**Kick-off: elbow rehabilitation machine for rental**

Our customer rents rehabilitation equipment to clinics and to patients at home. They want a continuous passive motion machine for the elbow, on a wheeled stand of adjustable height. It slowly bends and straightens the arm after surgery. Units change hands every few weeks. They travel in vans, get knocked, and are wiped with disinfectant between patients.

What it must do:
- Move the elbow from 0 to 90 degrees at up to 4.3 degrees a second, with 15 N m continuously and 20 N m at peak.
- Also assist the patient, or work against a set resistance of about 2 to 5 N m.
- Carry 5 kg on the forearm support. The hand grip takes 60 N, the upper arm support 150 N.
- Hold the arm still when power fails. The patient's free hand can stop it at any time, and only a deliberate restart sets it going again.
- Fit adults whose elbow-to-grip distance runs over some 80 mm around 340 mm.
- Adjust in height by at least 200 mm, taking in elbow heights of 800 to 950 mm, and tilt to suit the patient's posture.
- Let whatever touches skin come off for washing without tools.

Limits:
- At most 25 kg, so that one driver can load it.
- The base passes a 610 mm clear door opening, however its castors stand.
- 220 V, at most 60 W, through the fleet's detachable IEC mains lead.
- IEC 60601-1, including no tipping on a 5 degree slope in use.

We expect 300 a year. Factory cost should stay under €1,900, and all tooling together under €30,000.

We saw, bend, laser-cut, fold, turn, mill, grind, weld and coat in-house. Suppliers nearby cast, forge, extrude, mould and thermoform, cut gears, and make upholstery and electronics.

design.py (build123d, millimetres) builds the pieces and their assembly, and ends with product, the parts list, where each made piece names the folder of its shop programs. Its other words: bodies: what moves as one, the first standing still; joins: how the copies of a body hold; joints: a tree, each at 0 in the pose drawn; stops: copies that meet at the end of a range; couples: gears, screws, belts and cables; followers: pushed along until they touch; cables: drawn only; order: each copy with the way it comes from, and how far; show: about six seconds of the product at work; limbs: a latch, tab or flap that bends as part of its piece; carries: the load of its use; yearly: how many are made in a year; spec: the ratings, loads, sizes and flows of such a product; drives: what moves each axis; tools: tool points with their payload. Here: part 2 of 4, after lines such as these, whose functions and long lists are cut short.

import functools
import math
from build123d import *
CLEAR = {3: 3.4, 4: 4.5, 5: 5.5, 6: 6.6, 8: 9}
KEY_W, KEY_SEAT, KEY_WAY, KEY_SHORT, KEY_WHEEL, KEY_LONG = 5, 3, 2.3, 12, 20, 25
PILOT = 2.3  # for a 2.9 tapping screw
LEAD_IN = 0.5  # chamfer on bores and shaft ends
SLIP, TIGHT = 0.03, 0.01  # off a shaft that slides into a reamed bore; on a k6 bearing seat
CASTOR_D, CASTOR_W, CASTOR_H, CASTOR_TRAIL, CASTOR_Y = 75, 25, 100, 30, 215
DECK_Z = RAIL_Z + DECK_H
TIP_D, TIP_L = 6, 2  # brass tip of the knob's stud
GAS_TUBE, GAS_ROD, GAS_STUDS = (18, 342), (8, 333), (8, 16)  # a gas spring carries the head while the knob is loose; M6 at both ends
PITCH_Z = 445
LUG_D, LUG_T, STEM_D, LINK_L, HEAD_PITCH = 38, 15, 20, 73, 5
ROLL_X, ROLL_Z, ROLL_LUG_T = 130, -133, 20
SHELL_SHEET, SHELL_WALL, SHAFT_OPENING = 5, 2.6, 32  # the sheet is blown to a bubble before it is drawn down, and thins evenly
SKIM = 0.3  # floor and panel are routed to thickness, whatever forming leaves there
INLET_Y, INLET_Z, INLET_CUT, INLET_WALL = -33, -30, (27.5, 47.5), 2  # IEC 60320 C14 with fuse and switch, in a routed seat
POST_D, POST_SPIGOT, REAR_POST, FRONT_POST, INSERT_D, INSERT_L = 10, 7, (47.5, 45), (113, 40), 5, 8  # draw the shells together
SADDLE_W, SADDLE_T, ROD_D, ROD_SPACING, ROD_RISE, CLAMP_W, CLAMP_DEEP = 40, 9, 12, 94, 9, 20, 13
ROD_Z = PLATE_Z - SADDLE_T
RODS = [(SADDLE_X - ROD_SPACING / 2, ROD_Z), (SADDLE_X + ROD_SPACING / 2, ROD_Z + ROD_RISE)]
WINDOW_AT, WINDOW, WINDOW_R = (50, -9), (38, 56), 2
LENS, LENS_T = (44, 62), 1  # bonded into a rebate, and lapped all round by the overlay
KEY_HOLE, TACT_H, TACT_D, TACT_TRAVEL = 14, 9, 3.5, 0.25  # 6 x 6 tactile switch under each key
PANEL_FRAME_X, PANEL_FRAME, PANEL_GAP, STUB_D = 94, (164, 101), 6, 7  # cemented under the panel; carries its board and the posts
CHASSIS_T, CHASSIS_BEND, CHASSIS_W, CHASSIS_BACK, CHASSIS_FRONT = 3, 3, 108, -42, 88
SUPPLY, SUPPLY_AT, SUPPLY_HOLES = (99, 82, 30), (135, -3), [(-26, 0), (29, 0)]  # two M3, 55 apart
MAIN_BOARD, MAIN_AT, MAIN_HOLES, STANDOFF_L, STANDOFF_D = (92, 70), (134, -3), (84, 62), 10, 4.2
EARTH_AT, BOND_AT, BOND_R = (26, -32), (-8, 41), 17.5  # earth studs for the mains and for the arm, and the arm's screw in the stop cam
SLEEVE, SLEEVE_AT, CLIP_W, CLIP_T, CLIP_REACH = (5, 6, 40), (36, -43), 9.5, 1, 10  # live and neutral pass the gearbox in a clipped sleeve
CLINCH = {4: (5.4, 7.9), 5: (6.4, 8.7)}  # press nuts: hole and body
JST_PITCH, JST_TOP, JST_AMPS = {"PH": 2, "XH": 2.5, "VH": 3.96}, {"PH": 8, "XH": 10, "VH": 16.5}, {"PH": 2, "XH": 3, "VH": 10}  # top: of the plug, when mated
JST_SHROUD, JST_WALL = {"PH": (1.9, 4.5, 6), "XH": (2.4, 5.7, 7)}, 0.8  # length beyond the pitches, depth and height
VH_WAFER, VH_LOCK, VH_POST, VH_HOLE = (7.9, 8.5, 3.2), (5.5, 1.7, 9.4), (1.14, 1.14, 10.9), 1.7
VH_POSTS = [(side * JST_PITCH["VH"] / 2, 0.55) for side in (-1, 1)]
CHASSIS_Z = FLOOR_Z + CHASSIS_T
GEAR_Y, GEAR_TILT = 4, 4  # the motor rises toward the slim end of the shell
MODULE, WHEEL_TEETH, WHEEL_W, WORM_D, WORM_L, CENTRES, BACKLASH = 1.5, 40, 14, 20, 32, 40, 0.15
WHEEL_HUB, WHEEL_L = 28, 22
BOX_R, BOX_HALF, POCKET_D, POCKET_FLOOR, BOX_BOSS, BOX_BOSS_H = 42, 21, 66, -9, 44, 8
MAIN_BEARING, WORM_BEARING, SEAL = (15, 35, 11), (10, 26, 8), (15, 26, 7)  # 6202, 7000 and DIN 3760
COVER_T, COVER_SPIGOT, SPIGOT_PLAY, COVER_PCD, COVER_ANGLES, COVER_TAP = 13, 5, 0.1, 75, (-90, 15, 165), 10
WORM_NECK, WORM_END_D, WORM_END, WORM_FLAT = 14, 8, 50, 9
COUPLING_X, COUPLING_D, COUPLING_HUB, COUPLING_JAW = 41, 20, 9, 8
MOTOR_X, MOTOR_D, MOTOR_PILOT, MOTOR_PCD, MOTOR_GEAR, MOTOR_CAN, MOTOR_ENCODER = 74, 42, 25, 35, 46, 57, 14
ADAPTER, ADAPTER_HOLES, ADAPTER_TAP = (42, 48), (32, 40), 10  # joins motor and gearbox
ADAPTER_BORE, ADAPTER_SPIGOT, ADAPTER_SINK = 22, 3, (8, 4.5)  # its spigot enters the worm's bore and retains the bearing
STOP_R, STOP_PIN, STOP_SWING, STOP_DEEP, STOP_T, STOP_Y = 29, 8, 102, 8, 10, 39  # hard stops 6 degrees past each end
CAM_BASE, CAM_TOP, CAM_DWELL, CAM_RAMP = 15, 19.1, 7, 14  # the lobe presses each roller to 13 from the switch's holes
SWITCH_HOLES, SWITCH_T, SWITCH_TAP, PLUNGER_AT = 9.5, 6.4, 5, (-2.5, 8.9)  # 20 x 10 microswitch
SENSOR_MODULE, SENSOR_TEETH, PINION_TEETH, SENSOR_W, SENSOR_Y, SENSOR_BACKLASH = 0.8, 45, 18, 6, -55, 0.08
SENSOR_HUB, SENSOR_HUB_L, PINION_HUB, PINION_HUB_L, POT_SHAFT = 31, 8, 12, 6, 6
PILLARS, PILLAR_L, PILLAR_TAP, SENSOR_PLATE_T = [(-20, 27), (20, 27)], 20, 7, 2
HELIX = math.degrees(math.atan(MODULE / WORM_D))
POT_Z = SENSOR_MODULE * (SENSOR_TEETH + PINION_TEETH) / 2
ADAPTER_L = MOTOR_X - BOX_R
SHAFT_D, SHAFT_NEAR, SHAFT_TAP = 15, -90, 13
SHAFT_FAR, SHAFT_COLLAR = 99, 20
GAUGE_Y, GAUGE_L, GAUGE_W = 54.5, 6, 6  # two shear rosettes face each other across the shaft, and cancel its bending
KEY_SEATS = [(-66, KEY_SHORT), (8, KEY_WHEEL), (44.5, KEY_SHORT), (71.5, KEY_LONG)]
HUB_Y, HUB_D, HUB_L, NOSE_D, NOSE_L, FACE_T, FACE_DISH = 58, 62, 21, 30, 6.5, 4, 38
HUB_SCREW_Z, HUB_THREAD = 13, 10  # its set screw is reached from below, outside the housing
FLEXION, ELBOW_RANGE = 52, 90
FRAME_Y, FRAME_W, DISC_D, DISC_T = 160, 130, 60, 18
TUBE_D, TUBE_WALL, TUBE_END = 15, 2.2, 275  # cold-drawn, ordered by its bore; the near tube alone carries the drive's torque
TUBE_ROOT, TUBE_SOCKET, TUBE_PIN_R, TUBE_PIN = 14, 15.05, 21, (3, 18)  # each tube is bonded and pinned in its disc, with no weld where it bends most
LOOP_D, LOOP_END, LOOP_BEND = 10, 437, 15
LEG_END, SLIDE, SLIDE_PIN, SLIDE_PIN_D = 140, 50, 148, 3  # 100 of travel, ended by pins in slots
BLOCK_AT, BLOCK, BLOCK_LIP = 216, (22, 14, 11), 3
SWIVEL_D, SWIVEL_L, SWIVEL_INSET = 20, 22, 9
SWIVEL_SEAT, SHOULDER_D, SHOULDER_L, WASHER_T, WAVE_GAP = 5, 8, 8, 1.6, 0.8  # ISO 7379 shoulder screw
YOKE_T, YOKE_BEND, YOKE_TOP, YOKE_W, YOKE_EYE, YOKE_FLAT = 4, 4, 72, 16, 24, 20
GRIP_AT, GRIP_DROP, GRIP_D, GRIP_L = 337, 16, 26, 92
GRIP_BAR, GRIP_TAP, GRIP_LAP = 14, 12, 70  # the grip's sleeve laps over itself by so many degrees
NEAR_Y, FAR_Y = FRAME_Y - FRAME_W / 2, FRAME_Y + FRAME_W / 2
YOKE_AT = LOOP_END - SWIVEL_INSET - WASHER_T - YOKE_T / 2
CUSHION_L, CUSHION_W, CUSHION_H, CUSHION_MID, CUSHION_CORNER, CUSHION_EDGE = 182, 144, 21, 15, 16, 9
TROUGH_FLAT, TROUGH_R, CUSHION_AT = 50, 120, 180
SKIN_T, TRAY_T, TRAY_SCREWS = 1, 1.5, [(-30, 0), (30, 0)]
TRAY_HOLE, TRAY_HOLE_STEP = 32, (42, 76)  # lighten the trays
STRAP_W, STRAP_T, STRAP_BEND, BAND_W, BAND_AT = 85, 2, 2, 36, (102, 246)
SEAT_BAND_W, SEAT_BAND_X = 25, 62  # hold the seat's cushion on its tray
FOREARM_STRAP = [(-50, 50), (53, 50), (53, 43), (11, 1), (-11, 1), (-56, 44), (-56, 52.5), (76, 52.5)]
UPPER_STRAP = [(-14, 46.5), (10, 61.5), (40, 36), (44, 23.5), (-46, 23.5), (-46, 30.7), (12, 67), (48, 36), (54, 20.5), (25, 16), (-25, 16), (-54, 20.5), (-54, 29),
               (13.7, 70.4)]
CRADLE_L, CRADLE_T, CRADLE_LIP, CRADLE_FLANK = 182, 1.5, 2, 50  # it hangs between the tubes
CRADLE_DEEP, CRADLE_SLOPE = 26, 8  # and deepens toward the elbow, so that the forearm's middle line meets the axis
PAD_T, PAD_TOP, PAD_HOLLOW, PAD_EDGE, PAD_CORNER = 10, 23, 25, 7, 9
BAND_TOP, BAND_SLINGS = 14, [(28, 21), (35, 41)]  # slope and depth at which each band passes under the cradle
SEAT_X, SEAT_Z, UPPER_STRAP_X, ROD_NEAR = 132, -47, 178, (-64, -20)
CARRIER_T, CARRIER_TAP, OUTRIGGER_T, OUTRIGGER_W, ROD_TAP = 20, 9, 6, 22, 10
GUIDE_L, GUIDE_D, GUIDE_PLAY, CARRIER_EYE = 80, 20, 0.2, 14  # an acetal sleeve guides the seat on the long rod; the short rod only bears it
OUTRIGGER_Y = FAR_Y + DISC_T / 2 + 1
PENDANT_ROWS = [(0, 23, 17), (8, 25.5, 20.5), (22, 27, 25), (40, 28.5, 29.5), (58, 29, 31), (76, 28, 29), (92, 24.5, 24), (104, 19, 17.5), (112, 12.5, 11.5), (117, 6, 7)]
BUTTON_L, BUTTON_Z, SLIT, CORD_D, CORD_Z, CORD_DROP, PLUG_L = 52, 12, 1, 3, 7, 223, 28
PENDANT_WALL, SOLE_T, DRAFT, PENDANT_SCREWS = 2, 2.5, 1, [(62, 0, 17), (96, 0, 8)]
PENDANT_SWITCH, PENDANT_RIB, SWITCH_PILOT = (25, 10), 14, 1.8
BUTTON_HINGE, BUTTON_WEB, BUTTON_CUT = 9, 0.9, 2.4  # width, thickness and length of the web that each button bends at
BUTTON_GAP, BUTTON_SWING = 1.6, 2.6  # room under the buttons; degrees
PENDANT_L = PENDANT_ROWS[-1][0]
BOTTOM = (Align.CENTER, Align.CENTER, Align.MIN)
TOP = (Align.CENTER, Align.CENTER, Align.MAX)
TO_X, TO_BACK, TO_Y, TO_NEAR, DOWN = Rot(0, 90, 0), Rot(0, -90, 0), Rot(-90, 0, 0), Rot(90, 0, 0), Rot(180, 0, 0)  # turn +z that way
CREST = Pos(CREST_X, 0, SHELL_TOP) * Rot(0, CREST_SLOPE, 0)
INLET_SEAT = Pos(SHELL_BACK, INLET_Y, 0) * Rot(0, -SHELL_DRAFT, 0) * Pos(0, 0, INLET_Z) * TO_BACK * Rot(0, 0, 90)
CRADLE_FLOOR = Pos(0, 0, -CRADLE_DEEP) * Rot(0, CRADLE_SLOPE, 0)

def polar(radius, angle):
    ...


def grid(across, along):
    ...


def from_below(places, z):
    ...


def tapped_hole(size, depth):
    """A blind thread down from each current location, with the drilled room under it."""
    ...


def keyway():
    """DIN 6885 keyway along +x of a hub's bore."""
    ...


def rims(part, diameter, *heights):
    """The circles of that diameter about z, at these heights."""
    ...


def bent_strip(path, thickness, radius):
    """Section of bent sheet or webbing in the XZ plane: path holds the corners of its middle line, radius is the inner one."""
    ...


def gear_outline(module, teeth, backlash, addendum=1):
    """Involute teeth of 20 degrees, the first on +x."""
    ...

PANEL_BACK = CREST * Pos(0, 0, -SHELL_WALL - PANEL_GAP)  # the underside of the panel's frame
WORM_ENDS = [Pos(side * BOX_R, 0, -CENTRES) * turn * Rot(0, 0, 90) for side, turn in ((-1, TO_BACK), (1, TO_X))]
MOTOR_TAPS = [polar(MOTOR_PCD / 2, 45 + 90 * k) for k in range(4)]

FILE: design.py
def make_motor_adapter():
    """Its spigot and the seat of the motor's pilot put motor and worm on one axis."""
    with BuildPart() as adapter:
        with BuildSketch():
            RectangleRounded(*ADAPTER, 3)
        extrude(amount=ADAPTER_L)
        Cylinder((WORM_BEARING[1] - SLIP) / 2, ADAPTER_SPIGOT, align=TOP)
        with Locations((0, 0, ADAPTER_L)):
            CounterBoreHole(ADAPTER_BORE / 2, MOTOR_PILOT / 2, ADAPTER_SPIGOT)
        chamfer(rims(adapter, WORM_BEARING[1] - SLIP, -ADAPTER_SPIGOT) + rims(adapter, MOTOR_PILOT, ADAPTER_L), LEAD_IN)
        with Locations(*grid(*ADAPTER_HOLES)):
            Hole(CLEAR[4] / 2)
        with Locations(*from_below(MOTOR_TAPS, 0)):
            CounterBoreHole(CLEAR[4] / 2, ADAPTER_SINK[0] / 2, ADAPTER_SINK[1])
    return adapter.part


BEARING_Y = (GEAR_Y - BOX_HALF, GEAR_Y + BOX_HALF - COVER_SPIGOT)
SHAFT_SEATS = (BEARING_Y[0], BEARING_Y[0] + MAIN_BEARING[2], GEAR_Y - WHEEL_W / 2, BEARING_Y[1] + MAIN_BEARING[2])  # k6, collar, k6


def make_output_shaft():
    """Solid. The bearings slide over the seals' lands, and are tight only on their seats."""
    with BuildPart() as shaft:
        with Locations((0, 0, SHAFT_NEAR)):
            Cylinder((SHAFT_D - SLIP) / 2, SHAFT_FAR - SHAFT_NEAR, align=BOTTOM)
        chamfer(shaft.edges().filter_by(GeomType.CIRCLE), 1)
        for across, start, end in zip((SHAFT_D + TIGHT, SHAFT_COLLAR, SHAFT_D + TIGHT), SHAFT_SEATS, SHAFT_SEATS[1:]):
            with Locations((0, 0, start)):
                Cylinder(across / 2, end - start, align=BOTTOM)
        with Locations(Pos(0, 0, SHAFT_NEAR) * DOWN, Pos(0, 0, SHAFT_FAR)):
            tapped_hole(8, SHAFT_TAP)
        with BuildSketch(Plane.YZ.offset(SHAFT_D / 2 - KEY_SEAT)):
            for y, length in KEY_SEATS:
                with Locations((0, y)):
                    SlotOverall(length, KEY_W, rotation=90)
        extrude(amount=KEY_SEAT, mode=Mode.SUBTRACT)
    return shaft.part


STOP_ANGLE = 90 - ELBOW_RANGE / 2 - GEAR_TILT  # the pin hangs straight down at half flexion


def make_stop_cam():
    lobe = STOP_ANGLE + 180
    with BuildPart() as cam:
        with BuildSketch() as outline:
            Circle(CAM_BASE)
            SlotCenterPoint(polar(STOP_R / 2, STOP_ANGLE), polar(STOP_R, STOP_ANGLE), 2 * STOP_PIN)
            with BuildLine():
                dwell = CenterArc((0, 0), CAM_TOP, lobe - CAM_DWELL, 2 * CAM_DWELL)
                Polyline(dwell @ 1, polar(CAM_BASE, lobe + CAM_DWELL + CAM_RAMP), (0, 0), polar(CAM_BASE, lobe - CAM_DWELL - CAM_RAMP), dwell @ 0)
            make_face()
            fillet([v for v in outline.vertices() if abs(Vector(v).length - CAM_BASE) < 1e-3 and abs(v.Y) > 1e-3], 5.5)
        extrude(amount=STOP_T)
        Hole(SHAFT_D / 2)
        with Locations(polar(STOP_R, STOP_ANGLE)):
            Hole(STOP_PIN / 2)
        with Locations(polar(BOND_R, STOP_ANGLE)):
            Hole(4 / 2)
        keyway()
        with Locations(Pos(0, 0, STOP_T / 2) * TO_NEAR):
            Cylinder(4 / 2, CAM_BASE + 1, align=BOTTOM, mode=Mode.SUBTRACT)
    return cam.part


def spur_gear(teeth, bore, hub, hub_length, screw):
    with BuildPart() as gear:
        extrude(gear_outline(SENSOR_MODULE, teeth, SENSOR_BACKLASH), amount=SENSOR_W)
        Cylinder(hub / 2, SENSOR_W + hub_length, align=BOTTOM)
        Hole(bore / 2)
        with Locations(Pos(0, 0, SENSOR_W + hub_length / 2) * TO_X):
            Cylinder(screw / 2, hub, align=BOTTOM, mode=Mode.SUBTRACT)
    return gear.part


def make_sensor_gear():
    return spur_gear(SENSOR_TEETH, SHAFT_D, SENSOR_HUB, SENSOR_HUB_L, 4)


def make_sensor_pinion():
    return spur_gear(PINION_TEETH, POT_SHAFT, PINION_HUB, PINION_HUB_L, 3)


def make_sensor_plate():
    with BuildPart() as plate:
        with BuildSketch():
            with Locations((0, POT_Z + 1)):
                RectangleRounded(2 * PILLARS[1][0] + 10, 18, 4)
            with Locations(*PILLARS):
                Circle(CLEAR[3] / 2, mode=Mode.SUBTRACT)
            with Locations((0, POT_Z)):
                Circle(7.3 / 2, mode=Mode.SUBTRACT)
        extrude(amount=SENSOR_PLATE_T)
    return plate.part


def make_side_hub():
    with BuildPart() as hub:
        Cylinder(HUB_D / 2, HUB_L, align=BOTTOM)
        with BuildSketch():
            Circle(HUB_D / 2)
            Circle(NOSE_D / 2, mode=Mode.SUBTRACT)
        extrude(amount=NOSE_L, mode=Mode.SUBTRACT)
        Hole(SHAFT_D / 2)
        chamfer(rims(hub, SHAFT_D, 0) + rims(hub, HUB_D, NOSE_L), LEAD_IN)
        keyway()
        with Locations(Pos(0, 0, HUB_SCREW_Z) * TO_NEAR):
            Cylinder(5 / 2, HUB_D, align=BOTTOM, mode=Mode.SUBTRACT)
            with Locations((0, 0, SHAFT_D / 2 + HUB_THREAD)):
                Cylinder(CLEAR[5] / 2, HUB_D, align=BOTTOM, mode=Mode.SUBTRACT)
    return hub.part


def make_hub_face():
    with BuildPart() as face:
        Cylinder(HUB_D / 2, FACE_T, align=BOTTOM)
        with Locations((0, 0, FACE_T)):
            CounterBoreHole(SHAFT_D / 2, FACE_DISH / 2, 1)
        chamfer(rims(face, HUB_D, FACE_T), 1)
    return face.part


# ======== Forearm frame

DRIVE_L = NEAR_Y + DISC_T / 2 - HUB_Y
DRIVE_SINK, DRIVE_SCREW_Z = 25, 17  # room for the end washer, place of the set screw


def tube_socket(height):
    with Locations(Pos(-TUBE_ROOT, 0, height) * TO_BACK):
        Cylinder(TUBE_SOCKET / 2, DISC_D, align=BOTTOM, mode=Mode.SUBTRACT)
    with Locations((-TUBE_PIN_R, 0)):
        Hole(TUBE_PIN[0] / 2)


def make_drive_disc():
    with BuildPart() as disc:
        Cylinder(NOSE_D / 2, DRIVE_L, align=BOTTOM)
        with Locations((0, 0, DRIVE_L)):
            Cylinder(DISC_D / 2, DISC_T, align=TOP)
            CounterBoreHole(SHAFT_D / 2, DRIVE_SINK / 2, HUB_Y + DRIVE_L - SHAFT_FAR)
        chamfer(rims(disc, DISC_D, DRIVE_L, DRIVE_L - DISC_T) + rims(disc, SHAFT_D, 0) + rims(disc, NOSE_D, 0), LEAD_IN)
        keyway()
        tube_socket(DRIVE_L - DISC_T / 2)
        with Locations(Pos(0, 0, DRIVE_SCREW_Z) * TO_Y):
            Cylinder(5 / 2, NOSE_D, align=BOTTOM, mode=Mode.SUBTRACT)
    return disc.part


def make_outer_disc():
    with BuildPart() as disc:
        Cylinder(DISC_D / 2, DISC_T, align=BOTTOM)
        chamfer(disc.edges().filter_by(GeomType.CIRCLE), LEAD_IN)
        Hole(6 / 2)
        tube_socket(DISC_T / 2)
    return disc.part


SLOT_W = SLIDE_PIN_D + 0.2


def make_side_tube():
    """Drawn along z from the elbow axis; its underside is +x."""
    with BuildPart() as tube:
        with Locations((0, 0, TUBE_ROOT)):
            Cylinder(TUBE_D / 2, TUBE_END - TUBE_ROOT, align=BOTTOM)
        Hole(TUBE_D / 2 - TUBE_WALL, TUBE_END)
        with BuildSketch(Plane.YZ):
            with Locations((0, SLIDE_PIN)):
                SlotOverall(2 * SLIDE + SLOT_W, SLOT_W, rotation=90)
            with Locations((0, BLOCK_AT)):
                Circle(CLEAR[6] / 2)
        extrude(amount=TUBE_D, mode=Mode.SUBTRACT)
        with Locations(Pos(0, 0, TUBE_PIN_R) * TO_Y):
            Hole(TUBE_PIN[0] / 2)
    return tube.part


BLOCK_TOP = BLOCK_LIP - TUBE_D / 2


def make_clamp_block():
    """Its origin lies on the tube's axis."""
    with BuildPart() as block:
        with Locations((0, 0, BLOCK_TOP)):
            Box(*BLOCK, align=TOP)
        with Locations(TO_X):
            Hole(TUBE_D / 2)
        Hole(6 / 2)
    return block.part


LOOP_PATH = [(-LEG_END, FRAME_W / 2), (-LOOP_END, FRAME_W / 2), (-LOOP_END, SWIVEL_SEAT)]


def make_loop_half():
    with BuildPart() as loop:
        with BuildLine() as path:
            FilletPolyline(*LOOP_PATH, radius=LOOP_BEND)
        with BuildSketch(Plane((*LOOP_PATH[0], 0), z_dir=(1, 0, 0))):
            Circle(LOOP_D / 2)
        sweep(path=path.line)
        chamfer(loop.faces().filter_by(GeomType.PLANE).edges(), LEAD_IN)
        with Locations((-SLIDE_PIN, FRAME_W / 2)):
            Hole(SLIDE_PIN_D / 2)
    return loop.part


def make_swivel_boss():
    with BuildPart() as boss:
        Cylinder(SWIVEL_D / 2, SWIVEL_L, align=BOTTOM)
        chamfer(rims(boss, SWIVEL_D, SWIVEL_L), 2)
        Hole(6 / 2)
        with Locations(Pos(0, SWIVEL_SEAT, SWIVEL_INSET) * TO_Y, Pos(0, -SWIVEL_SEAT, SWIVEL_INSET) * TO_NEAR):
            Cylinder(LOOP_D / 2 + 0.05, SWIVEL_D, align=BOTTOM, mode=Mode.SUBTRACT)
    return boss.part


YOKE_L = YOKE_AT - GRIP_AT
YOKE_SIDE = [((YOKE_TOP - YOKE_T) / 2, 0), ((GRIP_L + YOKE_T) / 2, YOKE_L - YOKE_FLAT), ((GRIP_L + YOKE_T) / 2, YOKE_L + YOKE_EYE)]
YOKE_PATH = [(-x, z) for x, z in reversed(YOKE_SIDE)] + YOKE_SIDE


def make_yoke():
    with BuildPart() as yoke:
        extrude(bent_strip(YOKE_PATH, YOKE_T, YOKE_BEND), amount=2 * YOKE_EYE, both=True)
        with BuildSketch(Plane.YZ):
            with BuildLine():
                eye = CenterArc((GRIP_DROP, YOKE_L), YOKE_EYE / 2, -10, 180)
                Polyline(eye @ 1, (-YOKE_W / 2, 8), (-YOKE_W / 2, -YOKE_T), (YOKE_W / 2, -YOKE_T), (YOKE_W / 2, 8), eye @ 0)
            make_face()
        extrude(amount=GRIP_L, both=True, mode=Mode.INTERSECT)
        Hole(SHOULDER_D / 2 + 0.15, YOKE_T)
        with Locations(Pos(0, GRIP_DROP, YOKE_L) * TO_X):
            Hole(CLEAR[5] / 2)
    return yoke.part


def make_grip_bar():
    with BuildPart() as bar:
        Cylinder(GRIP_BAR / 2, GRIP_L)
        chamfer(bar.edges().filter_by(GeomType.CIRCLE), LEAD_IN)
        with Locations(Pos(0, 0, GRIP_L / 2), Pos(0, 0, -GRIP_L / 2) * DOWN):
            tapped_hole(5, GRIP_TAP)
    return bar.part


def make_grip_sleeve():
    """Wrapped round the foam and closed with hook-and-loop tape; it opens by hand to be washed."""
    with BuildPart() as sleeve:
        with BuildSketch():
            Polygon((0, 0), polar(GRIP_D, -GRIP_LAP / 2), polar(GRIP_D, GRIP_LAP / 2), align=None)
            Circle(GRIP_D / 2 + 2 * SKIN_T, mode=Mode.INTERSECT)
            Circle(GRIP_D / 2 + SKIN_T)
            Circle(GRIP_D / 2 - 0.1, mode=Mode.SUBTRACT)  # drawn tight on the foam
        extrude(amount=(GRIP_L - 1) / 2, both=True)
    return sleeve.part


# ======== Cushions, straps and upper arm seat


@functools.cache
def cushion_body(inset=0):
    """A shallow trough with rolled edges."""
    with BuildPart() as body:
        with BuildSketch():
            RectangleRounded(CUSHION_L - 2 * inset, CUSHION_W - 2 * inset, CUSHION_CORNER - inset)
        extrude(amount=2 * CUSHION_H)
        with BuildSketch(Plane.YZ):
            with Locations((0, CUSHION_MID + TROUGH_R)):
                SlotCenterToCenter(TROUGH_FLAT, 2 * (TROUGH_R + inset))
        extrude(amount=CUSHION_L, both=True, mode=Mode.SUBTRACT)
        top = [e for e in body.edges() if e.bounding_box().min.Z > 1 and e.bounding_box().size.X < CUSHION_L - 2 * inset - 1]
        fillet(top, CUSHION_EDGE - inset)
    return body.part


def make_cushion_cover():
    with BuildPart() as cover:
        add(cushion_body())
        add(cushion_body(SKIN_T), mode=Mode.SUBTRACT)
    return cover.part


def make_cushion_foam():
    with BuildPart() as foam:
        add(cushion_body(SKIN_T))
        split(bisect_by=Plane.XY.offset(TRAY_T))
        with Locations(*[(x, y, TRAY_T) for x, y in TRAY_SCREWS]):  # room for the screw heads
            Cone(6, 5, 3, align=BOTTOM, mode=Mode.SUBTRACT)
    return foam.part


def make_tray():
    with BuildPart() as tray:
        with BuildSketch():
            RectangleRounded(CUSHION_L - 2 * SKIN_T - 1, CUSHION_W - 2 * SKIN_T - 1, CUSHION_CORNER - SKIN_T)
            with Locations(*TRAY_SCREWS):
                Circle(CLEAR[4] / 2, mode=Mode.SUBTRACT)
            with GridLocations(*TRAY_HOLE_STEP, 4, 2):
                Circle(TRAY_HOLE / 2, mode=Mode.SUBTRACT)
        extrude(amount=TRAY_T)
    return tray.part


def trough(lift, radius):
    """The room above the cradle's underside, or so much further in. The flanks touch the tubes."""
    run, rise = polar(1, CRADLE_FLANK)
    half = FRAME_W / 2 - (TUBE_D / 2 + lift) / rise
    with BuildPart() as room:
        with BuildSketch(Plane.YZ):
            Polygon((0, -half * rise / run), (half + 50 * run, 50 * rise), (-half - 50 * run, 50 * rise), align=None)
        extrude(amount=CUSHION_L / 2 + 10, both=True)
        split(bisect_by=Plane(CRADLE_FLOOR * Pos(0, 0, lift)))
        fillet(room.faces().filter_by(Plane(CRADLE_FLOOR)).edges().sort_by(SortBy.LENGTH)[-2:], radius)
    return room.part


def make_cradle():
    with BuildPart() as cradle:
        add(trough(0, 2 * CRADLE_T))
        add(trough(CRADLE_T, CRADLE_T), mode=Mode.SUBTRACT)
        Box(CRADLE_L, 2 * FRAME_W, 2 * FRAME_W, mode=Mode.INTERSECT)
        for side in (-1, 1):
            split(bisect_by=Plane(Pos(0, side * FRAME_W / 2) * Rot(side * (CRADLE_FLANK - 90), 0, 0)).offset(CRADLE_LIP), keep=Keep.BOTTOM)
        with Locations(CRADLE_FLOOR), GridLocations(TRAY_HOLE_STEP[0], 0, 4, 1):
            Hole(TRAY_HOLE / 2)
    return cradle.part


@functools.cache
def pad_block(inset=0):
    """The top and the sides of the forearm's cushion: a hollow between two rolled rims."""
    with BuildPart() as block:
        with BuildSketch(Plane.XY.offset(PAD_TOP - inset)):
            RectangleRounded(CUSHION_L - 2 * inset, CUSHION_W - 2 * inset, PAD_CORNER - inset)
        extrude(amount=-3 * CRADLE_DEEP)
        add(trough(CRADLE_T + PAD_T - inset, PAD_HOLLOW + inset), mode=Mode.SUBTRACT)
        fillet(block.faces().filter_by(Plane.XY).group_by(Axis.Z)[-1].edges().filter_by(Axis.X).filter_by_position(Axis.Y, -FRAME_W / 2, FRAME_W / 2), PAD_EDGE + 3 - inset)
        walls = [face for face in block.faces() if abs(face.normal_at().Z) < 1e-6]
        fillet([edge for face in walls for edge in face.edges() if edge.bounding_box().min.Z > -2 * CRADLE_DEEP], PAD_EDGE - inset)
    return block.part


@functools.cache
def pad_bed(lift=0):
    """The room above cradle and tubes."""
    with BuildPart() as room:
        add(trough(CRADLE_T + lift, 2 * CRADLE_T - lift))
        with Locations((0, 0, TUBE_D / 2 + lift)):
            Box(CUSHION_L + 20, CUSHION_W + 20, PAD_TOP, align=BOTTOM)
    return room.part


def make_cradle_foam():
    with BuildPart() as foam:
        add(pad_block(SKIN_T))
        add(pad_bed(), mode=Mode.INTERSECT)
    return foam.part


def make_cradle_cover():
    """Its seam shows at the four corners."""
    with BuildPart() as cover:
        Box(CUSHION_L, CUSHION_W, 2 * FRAME_W)
        add(pad_bed(SKIN_T), mode=Mode.SUBTRACT)
        add(pad_block())
        add(pad_block(SKIN_T), mode=Mode.SUBTRACT)
        add(pad_bed(), mode=Mode.INTERSECT)
    return cover.part


def webbing(path, width, radius=STRAP_BEND):
    with BuildPart() as strap:
        extrude(bent_strip(path, STRAP_T, radius), amount=width / 2, both=True)
    return strap.part


def make_forearm_strap():
    return webbing(FOREARM_STRAP, STRAP_W)


def make_upper_arm_strap():
    return webbing(UPPER_STRAP, STRAP_W)


def band_path(slope, deep):
    """Down the cushion's side, round one tube, under the cradle and round the other."""
    side, bend = (FRAME_W + TUBE_D + STRAP_T) / 2, (TUBE_D + STRAP_T) / 2 * math.tan(math.radians(45 - slope / 2))
    half = [(side - (deep - bend) / math.tan(math.radians(slope)), -deep), (side, -bend), (side, BAND_TOP)]
    return [(-y, z) for y, z in reversed(half)] + half


BAND, ELBOW_BAND = (band_path(*sling) for sling in BAND_SLINGS)


def make_band():
    return webbing(BAND, BAND_W, TUBE_D / 2)


def make_elbow_band():
    return webbing(ELBOW_BAND, BAND_W, TUBE_D / 2)


def make_seat_band():
    with BuildPart() as band:
        Box(SEAT_BAND_W, CUSHION_W, STRAP_T, align=TOP)
    return band.part


def cross_rod(near):
    with BuildPart() as rod:
        Cylinder(ROD_D / 2, OUTRIGGER_Y - near, align=TOP)
        chamfer(rod.edges().filter_by(GeomType.CIRCLE), LEAD_IN)
        tapped_hole(5, ROD_TAP)
    return rod.part


def make_long_rod():
    return cross_rod(ROD_NEAR[0])


def make_short_rod():
    return cross_rod(ROD_NEAR[1])


CARRIER_TAPS = [SEAT_X + x for x, _ in TRAY_SCREWS]
CARRIER_HOLES = [(GUIDE_D, RODS[0]), (ROD_D + 0.5, RODS[1]), (25, (SEAT_X - 8, ROD_Z + 11))]  # guide, short rod, and one that lightens it


def make_seat_carrier():
    """Drawn in the XY plane, with the head's x and z."""
    with BuildPart() as carrier:
        with BuildSketch() as outline:
            low, left, right = ROD_Z - CARRIER_EYE, RODS[0][0] - CARRIER_EYE, RODS[1][0] + CLAMP_W / 2
            Polygon((left, low), (right, low), (right, SEAT_Z), (CARRIER_TAPS[0] - CLAMP_W / 2, SEAT_Z), (left, ROD_Z + CARRIER_EYE), align=None)
            fillet(outline.vertices(), 4)
            for across, place in CARRIER_HOLES:
                with Locations(place):
                    Circle(across / 2, mode=Mode.SUBTRACT)
        extrude(amount=CARRIER_T / 2, both=True)
        with Locations(*[Pos(x, SEAT_Z) * TO_Y for x in CARRIER_TAPS]):
            tapped_hole(4, CARRIER_TAP)
        with Locations(Pos(*RODS[1]) * TO_Y):
            Cylinder(6 / 2, CARRIER_EYE + ROD_RISE, align=TOP, mode=Mode.SUBTRACT)
    return carrier.part


def make_seat_guide():
    """Pressed into the carrier as far as its shoulder."""
    with BuildPart() as guide:
        Cylinder(GUIDE_D / 2 - LEAD_IN, GUIDE_L)
        Cylinder(GUIDE_D / 2 + 0.04, CARRIER_T)
        with Locations((0, 0, -CARRIER_T / 2)):
            Cone(GUIDE_D / 2 - LEAD_IN, GUIDE_D / 2 + 0.04, 2, align=TOP)
        with Locations((0, 0, CARRIER_T / 2)):
            Cylinder(GUIDE_D / 2 + 1, (GUIDE_L - CARRIER_T) / 2, align=BOTTOM)
        Hole((ROD_D + GUIDE_PLAY) / 2)
        chamfer(rims(guide, GUIDE_D - 2 * LEAD_IN, -GUIDE_L / 2) + rims(guide, ROD_D + GUIDE_PLAY, -GUIDE_L / 2, GUIDE_L / 2), LEAD_IN)
    return guide.part


def make_outrigger():
    """Carries the outboard hinge of the forearm frame; drawn with the head's x and z."""
    eyes = [(0, 0), *RODS]
    with BuildPart() as plate:
        with BuildSketch():
            Circle(DISC_D / 2)
            for a, b in zip(eyes, eyes[1:]):
                SlotCenterPoint((Vector(a) + Vector(b)) / 2, b, OUTRIGGER_W)
            Circle(SHOULDER_D / 2 + 1, mode=Mode.SUBTRACT)
            with Locations(*eyes[1:]):
                Circle(CLEAR[5] / 2, mode=Mode.SUBTRACT)
        extrude(amount=OUTRIGGER_T)
    return plate.part


# ======== Hand switch


def pendant_arch(x, half, high, floor):
    """A full, rounded arch across the hand switch."""
    points = [(x, half * math.copysign(abs(c) ** 0.6, c), floor + (high - floor) * abs(s) ** 0.6) for c, s in (polar(1, a) for a in (0, 14, 32, 58, 90, 122, 148, 166))]
    lean = math.tan(math.radians(1.5 * DRAFT))
    arch = Edge.make_spline([*points, (x, -half, floor)], [(0, -lean, 1), (0, -lean, -1)])
    return Wire([arch, Edge.make_line((x, -half, floor), (x, half, floor))])


@functools.cache
def pendant_body(inset=0):
    with BuildPart() as body:
        add(Solid.make_loft([pendant_arch(x, half - inset * (1 + (x / 110) ** 6 / 2), high - 1.1 * inset, -2 - inset) for x, half, high in PENDANT_ROWS]))
        split(bisect_by=Plane.XY.offset(-inset))
        split(bisect_by=Plane(Pos(inset + 0.2, 0) * Rot(0, 90 + DRAFT, 0)))
        split(bisect_by=Plane(Pos(PENDANT_L - 1.5 * inset - 0.2, 0) * Rot(0, -90 - DRAFT, 0)))
    return body.part


PLUNGER_X, PLUNGER_TOP = PENDANT_SWITCH[0] + PLUNGER_AT[0], PENDANT_SWITCH[1] + PLUNGER_AT[1] + 0.2


def drafted(radius, height, mode=Mode.ADD, sign=1):
    """A boss that narrows upward from each current location; with a negative sign it widens."""
    Cone(radius, radius - sign * height * math.tan(math.radians(DRAFT)), height, align=BOTTOM, mode=mode)


@functools.cache
def pendant_room():
    """The inside of the shell, with the groove at which the buttons bend, the screw bosses and the studs on the plungers."""
    with BuildPart() as groove:
        with Locations((BUTTON_L, 0, BUTTON_Z)):
            Box(BUTTON_CUT - 0.4, 2 * BUTTON_HINGE + 2, 40, align=BOTTOM)
        add(pendant_body(BUTTON_WEB), mode=Mode.INTERSECT)
    with BuildPart() as room:
        add(pendant_body(PENDANT_WALL))
        add(groove.part)
        with Locations(*[(PLUNGER_X, side * (PENDANT_RIB + SWITCH_T) / 2, PLUNGER_TOP) for side in (-1, 1)]):
            drafted(1.5, 15, Mode.SUBTRACT, -1)
        with Locations(*PENDANT_SCREWS):
            drafted(3, 20, Mode.SUBTRACT, -1)
            Cylinder(PILOT / 2, 10, align=BOTTOM)
    return room.part


def button_slits():
    """Between the two buttons, and across their roots as far as the webs."""
    with BuildPart() as slits:
        with BuildSketch(Plane.XY.offset(BUTTON_Z)):
            Rectangle(2 * BUTTON_L, SLIT)
            with Locations(*[(BUTTON_L, side * (BUTTON_HINGE + 12)) for side in (-1, 1)]):
                Rectangle(BUTTON_CUT, 24)
        extrude(amount=22, taper=-DRAFT)
    return slits.part


def button_gap():
    """The room under the buttons opens toward the front; below it lies the hole for the cord."""
    opening = 2 * BUTTON_L * math.tan(math.radians(DRAFT / 2))
    with BuildPart() as gap:
        with BuildSketch(Plane.XZ):
            Polygon((-BUTTON_L, BUTTON_Z - opening), (BUTTON_L, BUTTON_Z), (BUTTON_L, BUTTON_Z + BUTTON_GAP), (-BUTTON_L, BUTTON_Z + BUTTON_GAP + opening), align=None)
        extrude(amount=32, both=True)
        with Locations(Pos(2 * PENDANT_WALL, 0, CORD_Z) * TO_BACK):
            Cylinder(CORD_D / 2 + 0.1, BUTTON_L, align=BOTTOM)
    return gap.part


def make_hand_switch_shell():
    """Two buttons are slit free at the front, and bend at a groove."""
    with BuildPart() as shell:
        add(pendant_body())
        for cut in (pendant_room(), button_slits(), button_gap()):
            add(cut, mode=Mode.SUBTRACT)
    return shell.part


SOLE_HOLES = [Pos(PENDANT_SWITCH[0] + side * SWITCH_HOLES / 2, PENDANT_RIB / 2, PENDANT_SWITCH[1]) * TO_Y for side in (-1, 1)]


def sole_moulding():
    with BuildPart() as sole:
        extrude(pendant_body().faces().sort_by(Axis.Z)[0], amount=SOLE_T, dir=(0, 0, -1))
        for x, y, z in PENDANT_SCREWS:
            with Locations((x, y, -SOLE_T)):
                drafted(5.2, z + SOLE_T)
                drafted(3.4, z, Mode.SUBTRACT)
                Hole(3.3 / 2, z + SOLE_T)
        with BuildSketch(), Locations(*[(hole.position.X, 0) for hole in SOLE_HOLES]):  # a switch is screwed to each end of these ribs
            Rectangle(4.6, PENDANT_RIB + 0.2)
        extrude(amount=PENDANT_SWITCH[1] + 2.5, taper=0.6)
    return sole.part


def make_hand_switch_sole():
    with BuildPart() as sole:
        add(sole_moulding())
        with Locations(*SOLE_HOLES):
            Hole(SWITCH_PILOT / 2, PENDANT_RIB)
    return sole.part


# ======== Bought parts, to their catalogue sizes

HEAD_SIZES = {"ISO4762": {4: (7, 4), 6: (10, 6), 8: (13, 8)}, "ISO7380": {4: (7.6, 2.2), 5: (9.5, 2.75), 6: (10.5, 3.3), 8: (14, 4.4)},
              "ISO7045": {2: (4, 1.6), 3: (5.6, 2.4)}, "TAPPING": {2.2: (4.2, 1.8), 2.9: (5.5, 2.4)}}


@functools.cache
def make_screw(kind, size, length):
    across, high = HEAD_SIZES[kind][size]
    with BuildPart() as screw:
        Cylinder(across / 2, high, align=BOTTOM)
        fillet(rims(screw, across, high), high * (0.1 if kind == "ISO4762" else 0.7))
        Cylinder(size / 2, length, align=TOP)
        chamfer(rims(screw, size, -length), size / 10)
        with BuildSketch(Plane.XY.offset(high)):
            if kind in ("ISO7045", "TAPPING"):
                Rectangle(0.8 * size, 0.2 * size)
                Rectangle(0.2 * size, 0.8 * size)
            else:
                RegularPolygon(size * (0.38 if kind == "ISO4762" else 0.31), 6, major_radius=False)
        extrude(amount=-0.55 * high, mode=Mode.SUBTRACT)
    return screw.part


def make_set_screw(size, length):
    with BuildPart() as screw:
        Cylinder(size / 2, length, align=TOP)
        chamfer(rims(screw, size, -length), 0.12 * size)
        with BuildSketch():
            RegularPolygon(size / 4, 6, major_radius=False)
        extrude(amount=-length / 2, mode=Mode.SUBTRACT)
    return screw.part


def make_shoulder_screw():
    with BuildPart() as screw:
        Cylinder(6 / 2, 11, align=TOP)
        Cylinder(SHOULDER_D / 2 - 0.02, SHOULDER_L, align=BOTTOM)
        with Locations((0, 0, SHOULDER_L)):
            Cylinder(13 / 2, 5.5, align=BOTTOM)
        chamfer(rims(screw, 6, -11) + rims(screw, 13, SHOULDER_L + 5.5), LEAD_IN)
        with BuildSketch(Plane.XY.offset(SHOULDER_L + 5.5)):
            RegularPolygon(2, 6, major_radius=False)
        extrude(amount=-3.3, mode=Mode.SUBTRACT)
    return screw.part


def make_ring(bore, across, length):
    """A washer, shim, sleeve or bearing ring, standing on z = 0."""
    with BuildPart() as ring:
        Cylinder(across / 2, length, align=BOTTOM)
        Hole(bore / 2)
    return ring.part


def make_press_nut(size):
    shank, body = CLINCH[size]
    with BuildPart() as nut:
        Cylinder(body / 2, 2, align=BOTTOM)
        Cylinder(shank / 2, 0.9, align=TOP)
        Hole(size / 2)
    return nut.part


def make_insert():
    with BuildPart() as insert:
        Cylinder(INSERT_D / 2, INSERT_L, align=TOP)
        Hole(4 / 2)
    return insert.part


def make_hexagon(bore, flats, length):
    with BuildPart() as nut:
        with BuildSketch():
            RegularPolygon(flats / 2, 6, major_radius=False)
            Circle(bore / 2, mode=Mode.SUBTRACT)
        extrude(amount=length)
    return nut.part


def make_stud(size, length):
    with BuildPart() as stud:
        Cylinder(size / 2, length, align=BOTTOM)
        chamfer(rims(stud, size, length), 0.12 * size)
    return stud.part


def make_spring_pin(diameter, length):
    with BuildPart() as pin:
        Cylinder(diameter / 2 + 0.03, length, align=BOTTOM)  # it springs out against its hole
        chamfer(pin.edges().filter_by(GeomType.CIRCLE), diameter / 10)
        Hole(0.3 * diameter)
        Box(diameter, diameter / 8, length, align=(Align.MIN, Align.CENTER, Align.MIN), mode=Mode.SUBTRACT)
    return pin.part


def make_key(length):
    with BuildPart() as key:
        with BuildSketch():
            SlotOverall(length, KEY_W)
        extrude(amount=KEY_W)
    return key.part


def make_seal():
    with BuildPart() as seal:
        with BuildSketch(Plane.XZ):
            shaft, bore, wide = SEAL[0] / 2, SEAL[1] / 2 + 0.1, SEAL[2]  # the rubber case is 0.2 over its bore
            Polygon((shaft + 1.5, 0), (bore, 0), (bore, wide), (bore - 1.4, wide), (bore - 1.4, 2), (shaft + 2.2, 2), (shaft + 2.2, wide - 0.5),
                (shaft + 1.4, wide - 0.5), (shaft - 0.2, wide - 2), (shaft + 1.4, 2), align=None)
        revolve(axis=Axis.Z)
    return seal.part


def make_o_ring(bore, cord):
    with BuildPart() as ring:
        Torus((bore + cord) / 2, cord / 2)
    return ring.part


def make_flanged_bush():
    with BuildPart() as bush:
        Cylinder(15 / 2, 1, align=BOTTOM)
        Cylinder(SHOULDER_D / 2 + 1.02, 6.5, align=TOP)  # 0.04 tight in its H7 bore
        Hole(SHOULDER_D / 2 + 0.02)
    return bush.part


def make_pillar():
    with BuildPart() as pillar:
        with BuildSketch():
            RegularPolygon(5.5 / 2, 6, major_radius=False)
        extrude(amount=PILLAR_L)
        Cylinder(3 / 2, 6, align=TOP)
        with Locations((0, 0, PILLAR_L)):
            Cylinder(3 / 2, 7, align=TOP, mode=Mode.SUBTRACT)
    return pillar.part


KNOBS = {40: (8, 6, 13), 32: (6, 4, 9), 28: (6, 4, 8)}  # by diameter: thread, height of the hub, height of the lobes

def make_knob(across, stud, tip=0):
    thread, hub, lobes = KNOBS[across]
    with BuildPart() as knob:
        with BuildSketch(Plane.XY.offset(hub)) as star:
            Circle(across / 2)
            with PolarLocations(0.6 * across, 8):
                Circle(0.145 * across, mode=Mode.SUBTRACT)
            fillet(star.vertices(), 0.08 * across)
        extrude(amount=lobes)
        fillet(knob.faces().sort_by(Axis.Z)[-1].edges(), 0.06 * across)
        Cone(thread + 1, thread + 2.5, hub, align=BOTTOM)
        Cylinder(thread / 2, stud, align=TOP)
        chamfer(rims(knob, thread, -stud), 0.7)
        if tip:
            Cylinder(TIP_D / 2, stud + tip, align=TOP)
    return knob.part


def make_gas_spring_tube():
    with BuildPart() as tube:
        Cylinder(GAS_TUBE[0] / 2, GAS_TUBE[1], align=TOP)
        fillet(tube.edges().filter_by(GeomType.CIRCLE), 2)
        Cylinder(6 / 2, GAS_STUDS[0], align=BOTTOM)
        with Locations((0, 0, -GAS_TUBE[1])):
            Cylinder(GAS_ROD[0] / 2 + 0.1, GAS_ROD[1], align=BOTTOM, mode=Mode.SUBTRACT)
    return tube.part


def make_gas_spring_rod():
    with BuildPart() as rod:
        Cylinder(GAS_ROD[0] / 2, GAS_ROD[1], align=BOTTOM)
        Cylinder(6 / 2, GAS_STUDS[1], align=TOP)
        chamfer(rims(rod, 6, -GAS_STUDS[1]), LEAD_IN)
    return rod.part


def make_dowel(diameter, length):
    with BuildPart() as pin:
        Cylinder(diameter / 2, length, align=BOTTOM)
        chamfer(pin.edges().filter_by(GeomType.CIRCLE), diameter / 10)
    return pin.part


def make_worm_wheel():
    """The throat wraps the worm, and the flanks are hobbed to touch it along lines; they are drawn as plain helices."""
    twist = math.degrees(WHEEL_W * math.tan(math.radians(HELIX)) / (MODULE * WHEEL_TEETH / 2))
    face = Pos(0, 0, -WHEEL_W / 2) * Rot(0, 0, -twist / 2) * gear_outline(MODULE, WHEEL_TEETH, BACKLASH, addendum=1.5).face()
    with BuildPart() as wheel:
        add(Solid.extrude_linear_with_rotation(face, (0, 0, 0), (0, 0, WHEEL_W), twist))
        Torus(CENTRES, WORM_D / 2 - MODULE, rotation=(0, 0, 180 / WHEEL_TEETH), mode=Mode.SUBTRACT)
        with Locations((0, 0, -WHEEL_W / 2)):
            Cylinder(WHEEL_HUB / 2, WHEEL_L, align=BOTTOM)
        Hole(SHAFT_D / 2)
        chamfer(rims(wheel, SHAFT_D, -WHEEL_W / 2, WHEEL_L - WHEEL_W / 2), LEAD_IN)
        keyway()
    return wheel.part


CASTOR_AXLE = Pos(CASTOR_TRAIL, 0, CASTOR_D / 2 - CASTOR_H) * TO_Y


def make_castor_head():
    with BuildPart() as head:
        Cylinder(22, 6, align=TOP)
        fillet(rims(head, 44, 0), 3)
        Cylinder(6, 11, align=TOP)
        with Locations((0, 0, -9)):
            Cylinder(8.5, 2, align=TOP)
        Cylinder(10 / 2, 25, align=BOTTOM)
        chamfer(rims(head, 10, 25), 1)
    return head.part


def make_castor_fork(brake):
    inside, sheet, top = CASTOR_W + 4, 2.5, -6.2
    with BuildPart() as fork:
        with BuildSketch(Plane.XZ):
            with BuildLine():
                eye = CenterArc((CASTOR_TRAIL, CASTOR_D / 2 - CASTOR_H), 9, -140, 150)
                Polyline(eye @ 1, (CASTOR_TRAIL + 3, top - 10), (CASTOR_TRAIL - 8, top), (-18, top), (-16, top - 18), eye @ 0)
            make_face()
        extrude(amount=inside / 2 + sheet, both=True)
        with Locations((0, 0, top)):
            Cylinder(22, 12, align=TOP)
        with Locations((0, 0, top - sheet)):
            Cylinder(22 - sheet, 12, align=TOP, mode=Mode.SUBTRACT)
            Box(2 * CASTOR_D, inside, CASTOR_H, align=(Align.MIN, Align.CENTER, Align.MAX), mode=Mode.SUBTRACT)
        with Locations((0, 0, top - 12)):
            Box(2 * CASTOR_D, inside, CASTOR_H, align=TOP, mode=Mode.SUBTRACT)
        Hole(6.1)
        with Locations(CASTOR_AXLE):
            Cylinder(4, inside + 2 * sheet)
            with Locations((0, 0, inside / 2 + sheet + 1.5), (0, 0, -inside / 2 - sheet - 1.5)):
                Cylinder(6, 3)
        if brake:  # one pedal locks, the smaller one above it frees
            extrude(bent_strip([(22, top - 1.5), (52, top - 12), (70, top - 21), (84, top - 21), (90, top - 30)], sheet, 3), amount=inside / 2, both=True)
            extrude(bent_strip([(46, top - 9.5), (58, top - 3), (68, top - 3), (73, top - 12)], sheet, 3), amount=9, both=True)
    return fork.part


def make_castor_wheel():
    with BuildPart() as wheel:
        with Locations(CASTOR_AXLE):
            Cylinder(CASTOR_D / 2 - 11, CASTOR_W - 3)
            Cylinder(9, CASTOR_W + 3.6)
            Hole(4.1)
    return wheel.part


def make_castor_tyre():
    with BuildPart() as tyre:
        with Locations(CASTOR_AXLE):
            Cylinder(CASTOR_D / 2, CASTOR_W)
            fillet(tyre.edges().filter_by(GeomType.CIRCLE), 9)
            Hole(CASTOR_D / 2 - 11)
    return tyre.part


MOTOR_L = MOTOR_GEAR + MOTOR_CAN + MOTOR_ENCODER


def make_gearmotor():
    with BuildPart() as motor:
        for across, end in ((MOTOR_D, MOTOR_GEAR), (38.5, MOTOR_GEAR + MOTOR_CAN), (34, MOTOR_L)):  # planetary head, motor, encoder
            Cylinder(across / 2, end, align=TOP)
            chamfer(rims(motor, across, -end), LEAD_IN)
        Cylinder(MOTOR_PILOT / 2, 2.5, align=BOTTOM)
        with Locations(*MOTOR_TAPS):
            Cylinder(4 / 2, 8, align=TOP, mode=Mode.SUBTRACT)
        Cylinder(WORM_END_D / 2 + 0.1, 16, mode=Mode.SUBTRACT)
        with Locations((-17, 0, 5 - MOTOR_L)):  # six-way plug for winding and encoder
            Box(8, 16, 6)
    return motor.part


def make_gearmotor_shaft():
    with BuildPart() as shaft:
        with Locations((0, 0, -8)):
            Cylinder((WORM_END_D - SLIP) / 2, 30, align=BOTTOM)
        with Locations((WORM_END_D / 2 - 1, 0, 22)):
            Box(2, WORM_END_D, 16, align=(Align.MIN, Align.CENTER, Align.MAX), mode=Mode.SUBTRACT)
    return shaft.part


def coupling_jaws(count, angle):
    with BuildSketch(Plane.XY.offset(COUPLING_HUB)) as jaws:
        with PolarLocations(0, count, angle):
            Polygon((0, 0), polar(COUPLING_D, -25), polar(COUPLING_D, 25), align=None)
        Circle(COUPLING_D / 2, mode=Mode.INTERSECT)
        Circle(6, mode=Mode.SUBTRACT)
    return jaws.sketch


def make_coupling_hub():
    with BuildPart() as hub:
        Cylinder(COUPLING_D / 2, COUPLING_HUB, align=BOTTOM)
        Hole(WORM_END_D / 2)
        extrude(coupling_jaws(2, 0), amount=COUPLING_JAW - 0.5)
        with Locations(Pos(0, 0, COUPLING_HUB / 2) * TO_X):
            Cylinder(4 / 2, COUPLING_D, align=BOTTOM, mode=Mode.SUBTRACT)
    return hub.part


def make_coupling_spider():
    with BuildPart() as spider:
        with Locations((0, 0, COUPLING_HUB)):
            Cylinder(COUPLING_D / 2 - 0.2, COUPLING_JAW, align=BOTTOM)
        Hole(WORM_END_D / 2 + 0.3)
        extrude(coupling_jaws(4, 0), amount=COUPLING_JAW, mode=Mode.SUBTRACT)
    return spider.part


POT_LUGS = [(x, 16.5, -3.5) for x in (-5, 0, 5)]


def make_potentiometer():
    with BuildPart() as pot:
        Cylinder(16.5 / 2, 8.5, align=TOP)
        with Locations((0, 6, -2.6)):
            Box(14, 12.5, 1.4)
        with Locations(*[(x, y - 4, z) for x, y, z in POT_LUGS]):
            Box(2.2, 10, 0.5)
        Cylinder(7 / 2, 7, align=BOTTOM)
        with Locations((0, 0, -1.5)):
            Cylinder(POT_SHAFT / 2 + 0.05, 9, align=BOTTOM, mode=Mode.SUBTRACT)
    return pot.part


def make_potentiometer_shaft():
    with BuildPart() as shaft:
        with Locations((0, 0, -1.4)):
            Cylinder((POT_SHAFT - SLIP) / 2, 21.4, align=BOTTOM)
        with Locations((1.5, 0, 20)):
            Box(2, POT_SHAFT, 10, align=(Align.MIN, Align.CENTER, Align.MAX), mode=Mode.SUBTRACT)
    return shaft.part


SWITCH_TAGS = [(x, -8.5, SWITCH_T / 2) for x in (-8, 0.8, 8)]  # common, normally open, normally closed
LEVER_HINGE, LEVER_SWING = (-8.6, 7.6, SWITCH_T / 2), 15.5
PLUNGER, PLUNGER_TRAVEL = Pos(PLUNGER_AT[0], PLUNGER_AT[1], SWITCH_T / 2) * TO_Y, 1.2


def make_microswitch(plunger):
    with BuildPart() as case:
        with Locations((0, 2.2)):
            Box(19.8, 10.2, SWITCH_T, align=BOTTOM)
        with Locations(*[(x, y + 2.4, z) for x, y, z in SWITCH_TAGS]):
            Box(0.5, 6.4, 3.2)
        with GridLocations(SWITCH_HOLES, 0, 2, 1):
            Hole(2.35 / 2)
        if plunger:
            with Locations(PLUNGER):
                Cylinder(1.05, 3 + PLUNGER_TRAVEL, align=TOP, mode=Mode.SUBTRACT)
        else:
            with Locations(LEVER_HINGE):
                Cylinder(0.65, 3.8, mode=Mode.SUBTRACT)
    return case.part


def make_switch_plunger():
    with BuildPart() as plunger:
        with Locations(PLUNGER):
            Cylinder(1, 3, align=TOP)
    return plunger.part


def make_switch_lever():
    with BuildPart() as lever:
        with Locations(Location(LEVER_HINGE, (0, 0, LEVER_SWING))):
            Cylinder(0.6, 3.6)
            Box(16, 0.3, 3.6, align=(Align.MIN, Align.CENTER, Align.CENTER))
            with Locations((15.2, 1)):
                Box(1.6, 2, 3.6)
            with Locations((16, 2.6)):
                Cylinder(2.4, 3)
    return lever.part


def make_tact_switch():
    with BuildPart() as switch:
        Box(6, 6, 3.5, align=BOTTOM)
        with Locations(*grid(7.5, 4.5)):
            Box(1.5, 0.7, 0.3, align=BOTTOM)
        with Locations((0, 0, 2.5 - TACT_TRAVEL)):
            Cylinder(TACT_D / 2 + 0.1, TACT_H, align=BOTTOM, mode=Mode.SUBTRACT)
    return switch.part


def make_tact_button():
    with BuildPart() as button:
        with Locations((0, 0, TACT_H)):
            Cylinder(TACT_D / 2, TACT_H - 2.5, align=TOP)
    return button.part


def make_display():
    with BuildPart() as display:
        Box(WINDOW[0] + 7, WINDOW[1] + 4, PANEL_GAP - 0.3, align=BOTTOM)
        with BuildSketch():
            RectangleRounded(WINDOW[0] - 2, WINDOW[1] - 2, WINDOW_R)
        extrude(amount=PANEL_GAP + SHELL_WALL - SKIM - LENS_T - 0.4)
    return display.part


def make_header(ways, series="XH"):
    ends, depth, height = JST_SHROUD[series]
    with BuildPart() as header:
        Box(JST_PITCH[series] * ways + ends, depth, height, align=BOTTOM)
        with Locations((0, 0, 2)):
            Box(JST_PITCH[series] * ways + ends - 2 * JST_WALL, depth - 1.5, height, align=BOTTOM, mode=Mode.SUBTRACT)
        with Locations((0, 0.35 - depth / 2, 3)):  # the plug's key enters this slot
            Box(1.6, 1.5, height, align=BOTTOM, mode=Mode.SUBTRACT)
    return header.part


def make_header_plug(ways, series="XH"):
    ends, depth, height = JST_SHROUD[series]
    with BuildPart() as plug:
        with Locations((0, 0, 2)):
            Box(JST_PITCH[series] * ways + ends - 2 * JST_WALL, depth - 1.44, JST_TOP[series] - 2, align=BOTTOM)
        with Locations((0, 0.55 - depth / 2, 3.2)):
            Box(1.4, 0.8, height - 2, align=BOTTOM)
    return plug.part


def make_power_header():
    with BuildPart() as header:
        Box(*VH_WAFER, align=BOTTOM)
        with Locations((0, (VH_WAFER[1] - VH_LOCK[1]) / 2)):  # the wall that keys the plug and takes its latch
            Box(*VH_LOCK, align=BOTTOM)
        with Locations(*VH_POSTS):
            Box(*VH_POST, align=BOTTOM)
    return header.part


def make_power_plug():
    with BuildPart() as plug:
        with Locations((0, -VH_LOCK[1] / 2 - 0.05, VH_WAFER[2])):
            Box(VH_WAFER[0], VH_WAFER[1] - VH_LOCK[1] - 0.1, JST_TOP["VH"] - VH_WAFER[2], align=BOTTOM)
        with Locations((0, VH_WAFER[1] / 2 + 0.7, 6)):  # latch
            Box(4, 1.2, 9, align=BOTTOM)
        with Locations((0, VH_WAFER[1] / 2 - 0.7, VH_LOCK[2] + 0.5)):
            Box(4, 3, 1.5, align=BOTTOM)
        with Locations(*VH_POSTS):  # the contacts grip the posts
            Box(VH_POST[0] - 0.04, VH_POST[1] - 0.04, VH_POST[2] + 1, align=BOTTOM, mode=Mode.SUBTRACT)
    return plug.part


SUPPLY_TERMINALS = {name: (41, -33 + 9.5 * k, 19.5) for k, name in enumerate(("L", "N", "PE", "-", "+"))}


def make_supply():
    length, width, high = SUPPLY
    with BuildPart() as supply:
        Box(length, width, 5, align=BOTTOM)
        with Locations((-8.5, 0)):
            Box(length - 17, width, high, align=BOTTOM)
            with Locations((0, 0, high)), GridLocations(9, 9, 7, 7):
                Cylinder(2.5, 2, mode=Mode.SUBTRACT)
        with Locations((40, -14)):
            Box(16, 49, 17, align=BOTTOM)
        with Locations(*SUPPLY_TERMINALS.values()):
            Cylinder(3.3, 2.5, align=TOP)
        with Locations(*SUPPLY_HOLES):
            Cylinder(3 / 2, 4, align=BOTTOM, mode=Mode.SUBTRACT)
    return supply.part


INLET_TABS = {"L": (-7, 14, -31), "N": (7, 14, -31), "PE": (0, -12, -31)}  # fuse and switch are wired inside


def make_inlet():
    with BuildPart() as inlet:
        with BuildSketch():
            RectangleRounded(INLET_CUT[0] + 3.5, INLET_CUT[1] + 4, 2)
        extrude(amount=3)
        with BuildSketch():
            RectangleRounded(INLET_CUT[0] - 0.4, INLET_CUT[1] - 0.4, 2.3)
        extrude(amount=-24)
        with BuildSketch(Plane.XY.offset(3)):
            with Locations((0, -13.5)):
                Polygon((-12.3, -8.3), (12.3, -8.3), (12.3, 3.3), (7.3, 8.3), (-7.3, 8.3), (-12.3, 3.3), align=None)
        extrude(amount=-16.5, mode=Mode.SUBTRACT)
        with Locations((-7, -15.5, -6), (7, -15.5, -6), (0, -11.5, -6)):
            Box(2, 4, 15)
        with Locations(*[(x, y, z + 3) for x, y, z in INLET_TABS.values()]):
            Box(0.8, 4.8, 8)
        with Locations((0, 14, 3)):
            Box(19.2, 13, 12, mode=Mode.SUBTRACT)
        with BuildSketch(Plane.XY.offset(3)):  # fuse drawer
            Rectangle(24, 8)
            Rectangle(23, 7, mode=Mode.SUBTRACT)
        extrude(amount=-1.5, mode=Mode.SUBTRACT)
        for side in (-1, 1):  # snaps behind the wall
            with BuildSketch(Plane.XZ):
                Polygon(*[(side * (INLET_CUT[0] / 2 + out), -INLET_WALL - deep) for out, deep in ((-0.5, 0.1), (0.7, 0.1), (-0.5, 7))], align=None)
            extrude(amount=4, both=True)
    return inlet.part


RECEPTACLE_ON, RECEPTACLE_L = 6, 19  # how far it goes onto its tab; its length


def make_receptacle():
    with BuildPart() as receptacle:
        with Locations((0, 0, RECEPTACLE_ON)):
            Box(3.4, 7, 10, align=TOP)
            Cylinder(2.2, RECEPTACLE_L, align=TOP)
            Box(0.78, 4.8, RECEPTACLE_ON + 1.5, align=TOP, mode=Mode.SUBTRACT)
    return receptacle.part


def make_cable_clip():
    """A P-clip round the z axis; its foot points along +y and lies on the -x side."""
    outside = SLEEVE[1] / 2 + CLIP_T
    with BuildPart() as clip:
        Cylinder(outside, CLIP_W)
        with Locations((-outside, 0)):
            Box(2 * CLIP_T, CLIP_REACH + CLIP_W / 2, CLIP_W, align=(Align.MIN, Align.MIN, Align.CENTER))
        Hole(SLEEVE[1] / 2 - 0.05)
        with Locations(Pos(0, CLIP_REACH) * TO_X):
            Hole(CLEAR[3] / 2)
    return clip.part


def make_inlet_rocker():
    with BuildPart() as rocker:
        with BuildSketch(Plane.XZ.offset(-14)):
            Polygon((-9.4, -3), (9.4, -3), (9.4, 6.5), (0, 3.8), (-9.4, 3.8), align=None)
        extrude(amount=6.3, both=True)
    return rocker.part


JACK_TAGS = [(0, y, -SHELL_WALL - 13) for y in (-3.6, 3.6)]


def make_jack_socket():
    with BuildPart() as socket:
        with Locations((0, 0, -SHELL_WALL)):
            Box(9, 10.5, 10, align=TOP)
            Cylinder(6 / 2, 5, align=BOTTOM)
        with Locations(*[(x, y, z + 1.5) for x, y, z in JACK_TAGS]):
            Box(2, 0.4, 4)
        Cylinder(3.5 / 2, 24, mode=Mode.SUBTRACT)
    return socket.part


JACK_EXIT = (0, 12, PLUG_L - 2)


def make_jack_plug():
    with BuildPart() as plug:
        with Locations((0, 0, 5 - SHELL_WALL)):
            Cylinder(3.55 / 2, 14, align=TOP)
            Cylinder(5, PLUG_L, align=BOTTOM)
        fillet(plug.edges().sort_by(Axis.Z)[-1], 3)
        with Locations(Pos(0, 0, JACK_EXIT[2]) * TO_Y):
            Cone(4, 2.5, JACK_EXIT[1], align=BOTTOM)
    return plug.part


def make_ring_terminal():
    with BuildPart() as terminal:
        with BuildSketch():
            Circle(4)
            Rectangle(9, 3.5, align=(Align.MIN, Align.CENTER))
            Circle(4.3 / 2, mode=Mode.SUBTRACT)
        extrude(amount=0.8)
        with Locations(Pos(8, 0, 2) * TO_X):
            Cylinder(2, 9, align=BOTTOM)
    return terminal.part


def make_strain_gauge():
    """A rosette under its coat, on the +x side of the shaft."""
    with BuildPart() as gauge:
        Cylinder(SHAFT_D / 2 + 0.5, GAUGE_L)
        Hole(SHAFT_D / 2)
        Box(SHAFT_D, GAUGE_W, GAUGE_L, align=(Align.MIN, Align.CENTER, Align.CENTER), mode=Mode.INTERSECT)
    return gauge.part


def make_foam_grip():
    with BuildPart() as grip:
        Cylinder(GRIP_D / 2, GRIP_L - 1)
        fillet(grip.edges().filter_by(GeomType.CIRCLE), 2)
        Hole(GRIP_BAR / 2 - 0.3)
    return grip.part


# ======== Where things stand

DECK = Pos(0, 0, DECK_Z)
PIVOT = DECK * Pos(0, 0, PITCH_Z)
LINK = PIVOT * Rot(0, HEAD_PITCH, 0)
ROLL = LINK * Pos(0, 0, LINK_L)
HEAD = ROLL * Pos(-ROLL_X, 0, -ROLL_Z)
ARM = HEAD * Rot(0, FLEXION, 0)  # the forearm points along its -x
SHAFT = ARM * TO_Y
GEAR = HEAD * Pos(0, GEAR_Y, 0) * Rot(0, -GEAR_TILT, 0)
WORM_AXIS = GEAR * Pos(0, 0, -CENTRES) * TO_X
WORM = WORM_AXIS * Rot(0, 0, WHEEL_TEETH * (FLEXION + GEAR_TILT - 90) + 180)  # in mesh with the wheel
MOTOR = GEAR * Pos(MOTOR_X, 0, -CENTRES) * TO_BACK * Rot(0, 0, 180)
MOTOR_HUB = WORM * Pos(0, 0, COUPLING_X + 2 * COUPLING_HUB + COUPLING_JAW) * Rot(0, 0, -90) * DOWN
MOTOR_ADAPTER = GEAR * WORM_ENDS[1]
COVER = GEAR * Pos(0, BOX_HALF, 0) * TO_Y
COVER_FACE = COVER * Pos(0, 0, COVER_T)
WHEEL = SHAFT * Pos(0, 0, GEAR_Y)
STOP_CAM = SHAFT * Pos(0, 0, STOP_Y)
SENSOR_PLATE = GEAR * Pos(0, -BOX_HALF - PILLAR_L, 0) * TO_NEAR
POT = SENSOR_PLATE * Pos(0, POT_Z)
SENSOR_GEAR = GEAR * Pos(0, SENSOR_Y, 0) * TO_Y * Rot(0, 0, 90)
PINION = GEAR * Pos(0, SENSOR_Y + SENSOR_W, POT_Z) * TO_NEAR * Rot(0, 0, 90)
SIDE_HUB = ARM * TO_NEAR * Pos(0, 0, HUB_Y)
PANEL = HEAD * CREST
PANEL_TOP = HEAD * PANEL_BACK
INLET = HEAD * INLET_SEAT * Pos(0, 0, INLET_WALL - SHELL_WALL)
CLIP = GEAR * Pos(SLEEVE_AT[0], -BOX_HALF - SLEEVE[1] / 2 - CLIP_T, SLEEVE_AT[1]) * TO_BACK * Rot(0, 0, -90)
MAIN = HEAD * Pos(MAIN_AT[0], CHASSIS_W / 2 - STANDOFF_L, MAIN_AT[1]) * TO_NEAR
POWER = HEAD * Pos(SUPPLY_AT[0], CHASSIS_T - CHASSIS_W / 2, SUPPLY_AT[1]) * TO_Y * Rot(0, 0, 180)
EARTH, BOND = (HEAD * Pos(x, y, CHASSIS_Z) for x, y in (EARTH_AT, BOND_AT))
CAM_BOND = STOP_CAM * Pos(*polar(BOND_R, STOP_ANGLE), STOP_T)
EARTH_RINGS = [EARTH * Rot(0, 0, 180), EARTH * Pos(0, 0, 0.8), BOND * Rot(0, 0, 180), CAM_BOND * Rot(0, 0, STOP_ANGLE - 90)]
GAUGES = [SHAFT * Pos(0, 0, GAUGE_Y) * Rot(0, 0, side * 90) for side in (1, -1)]
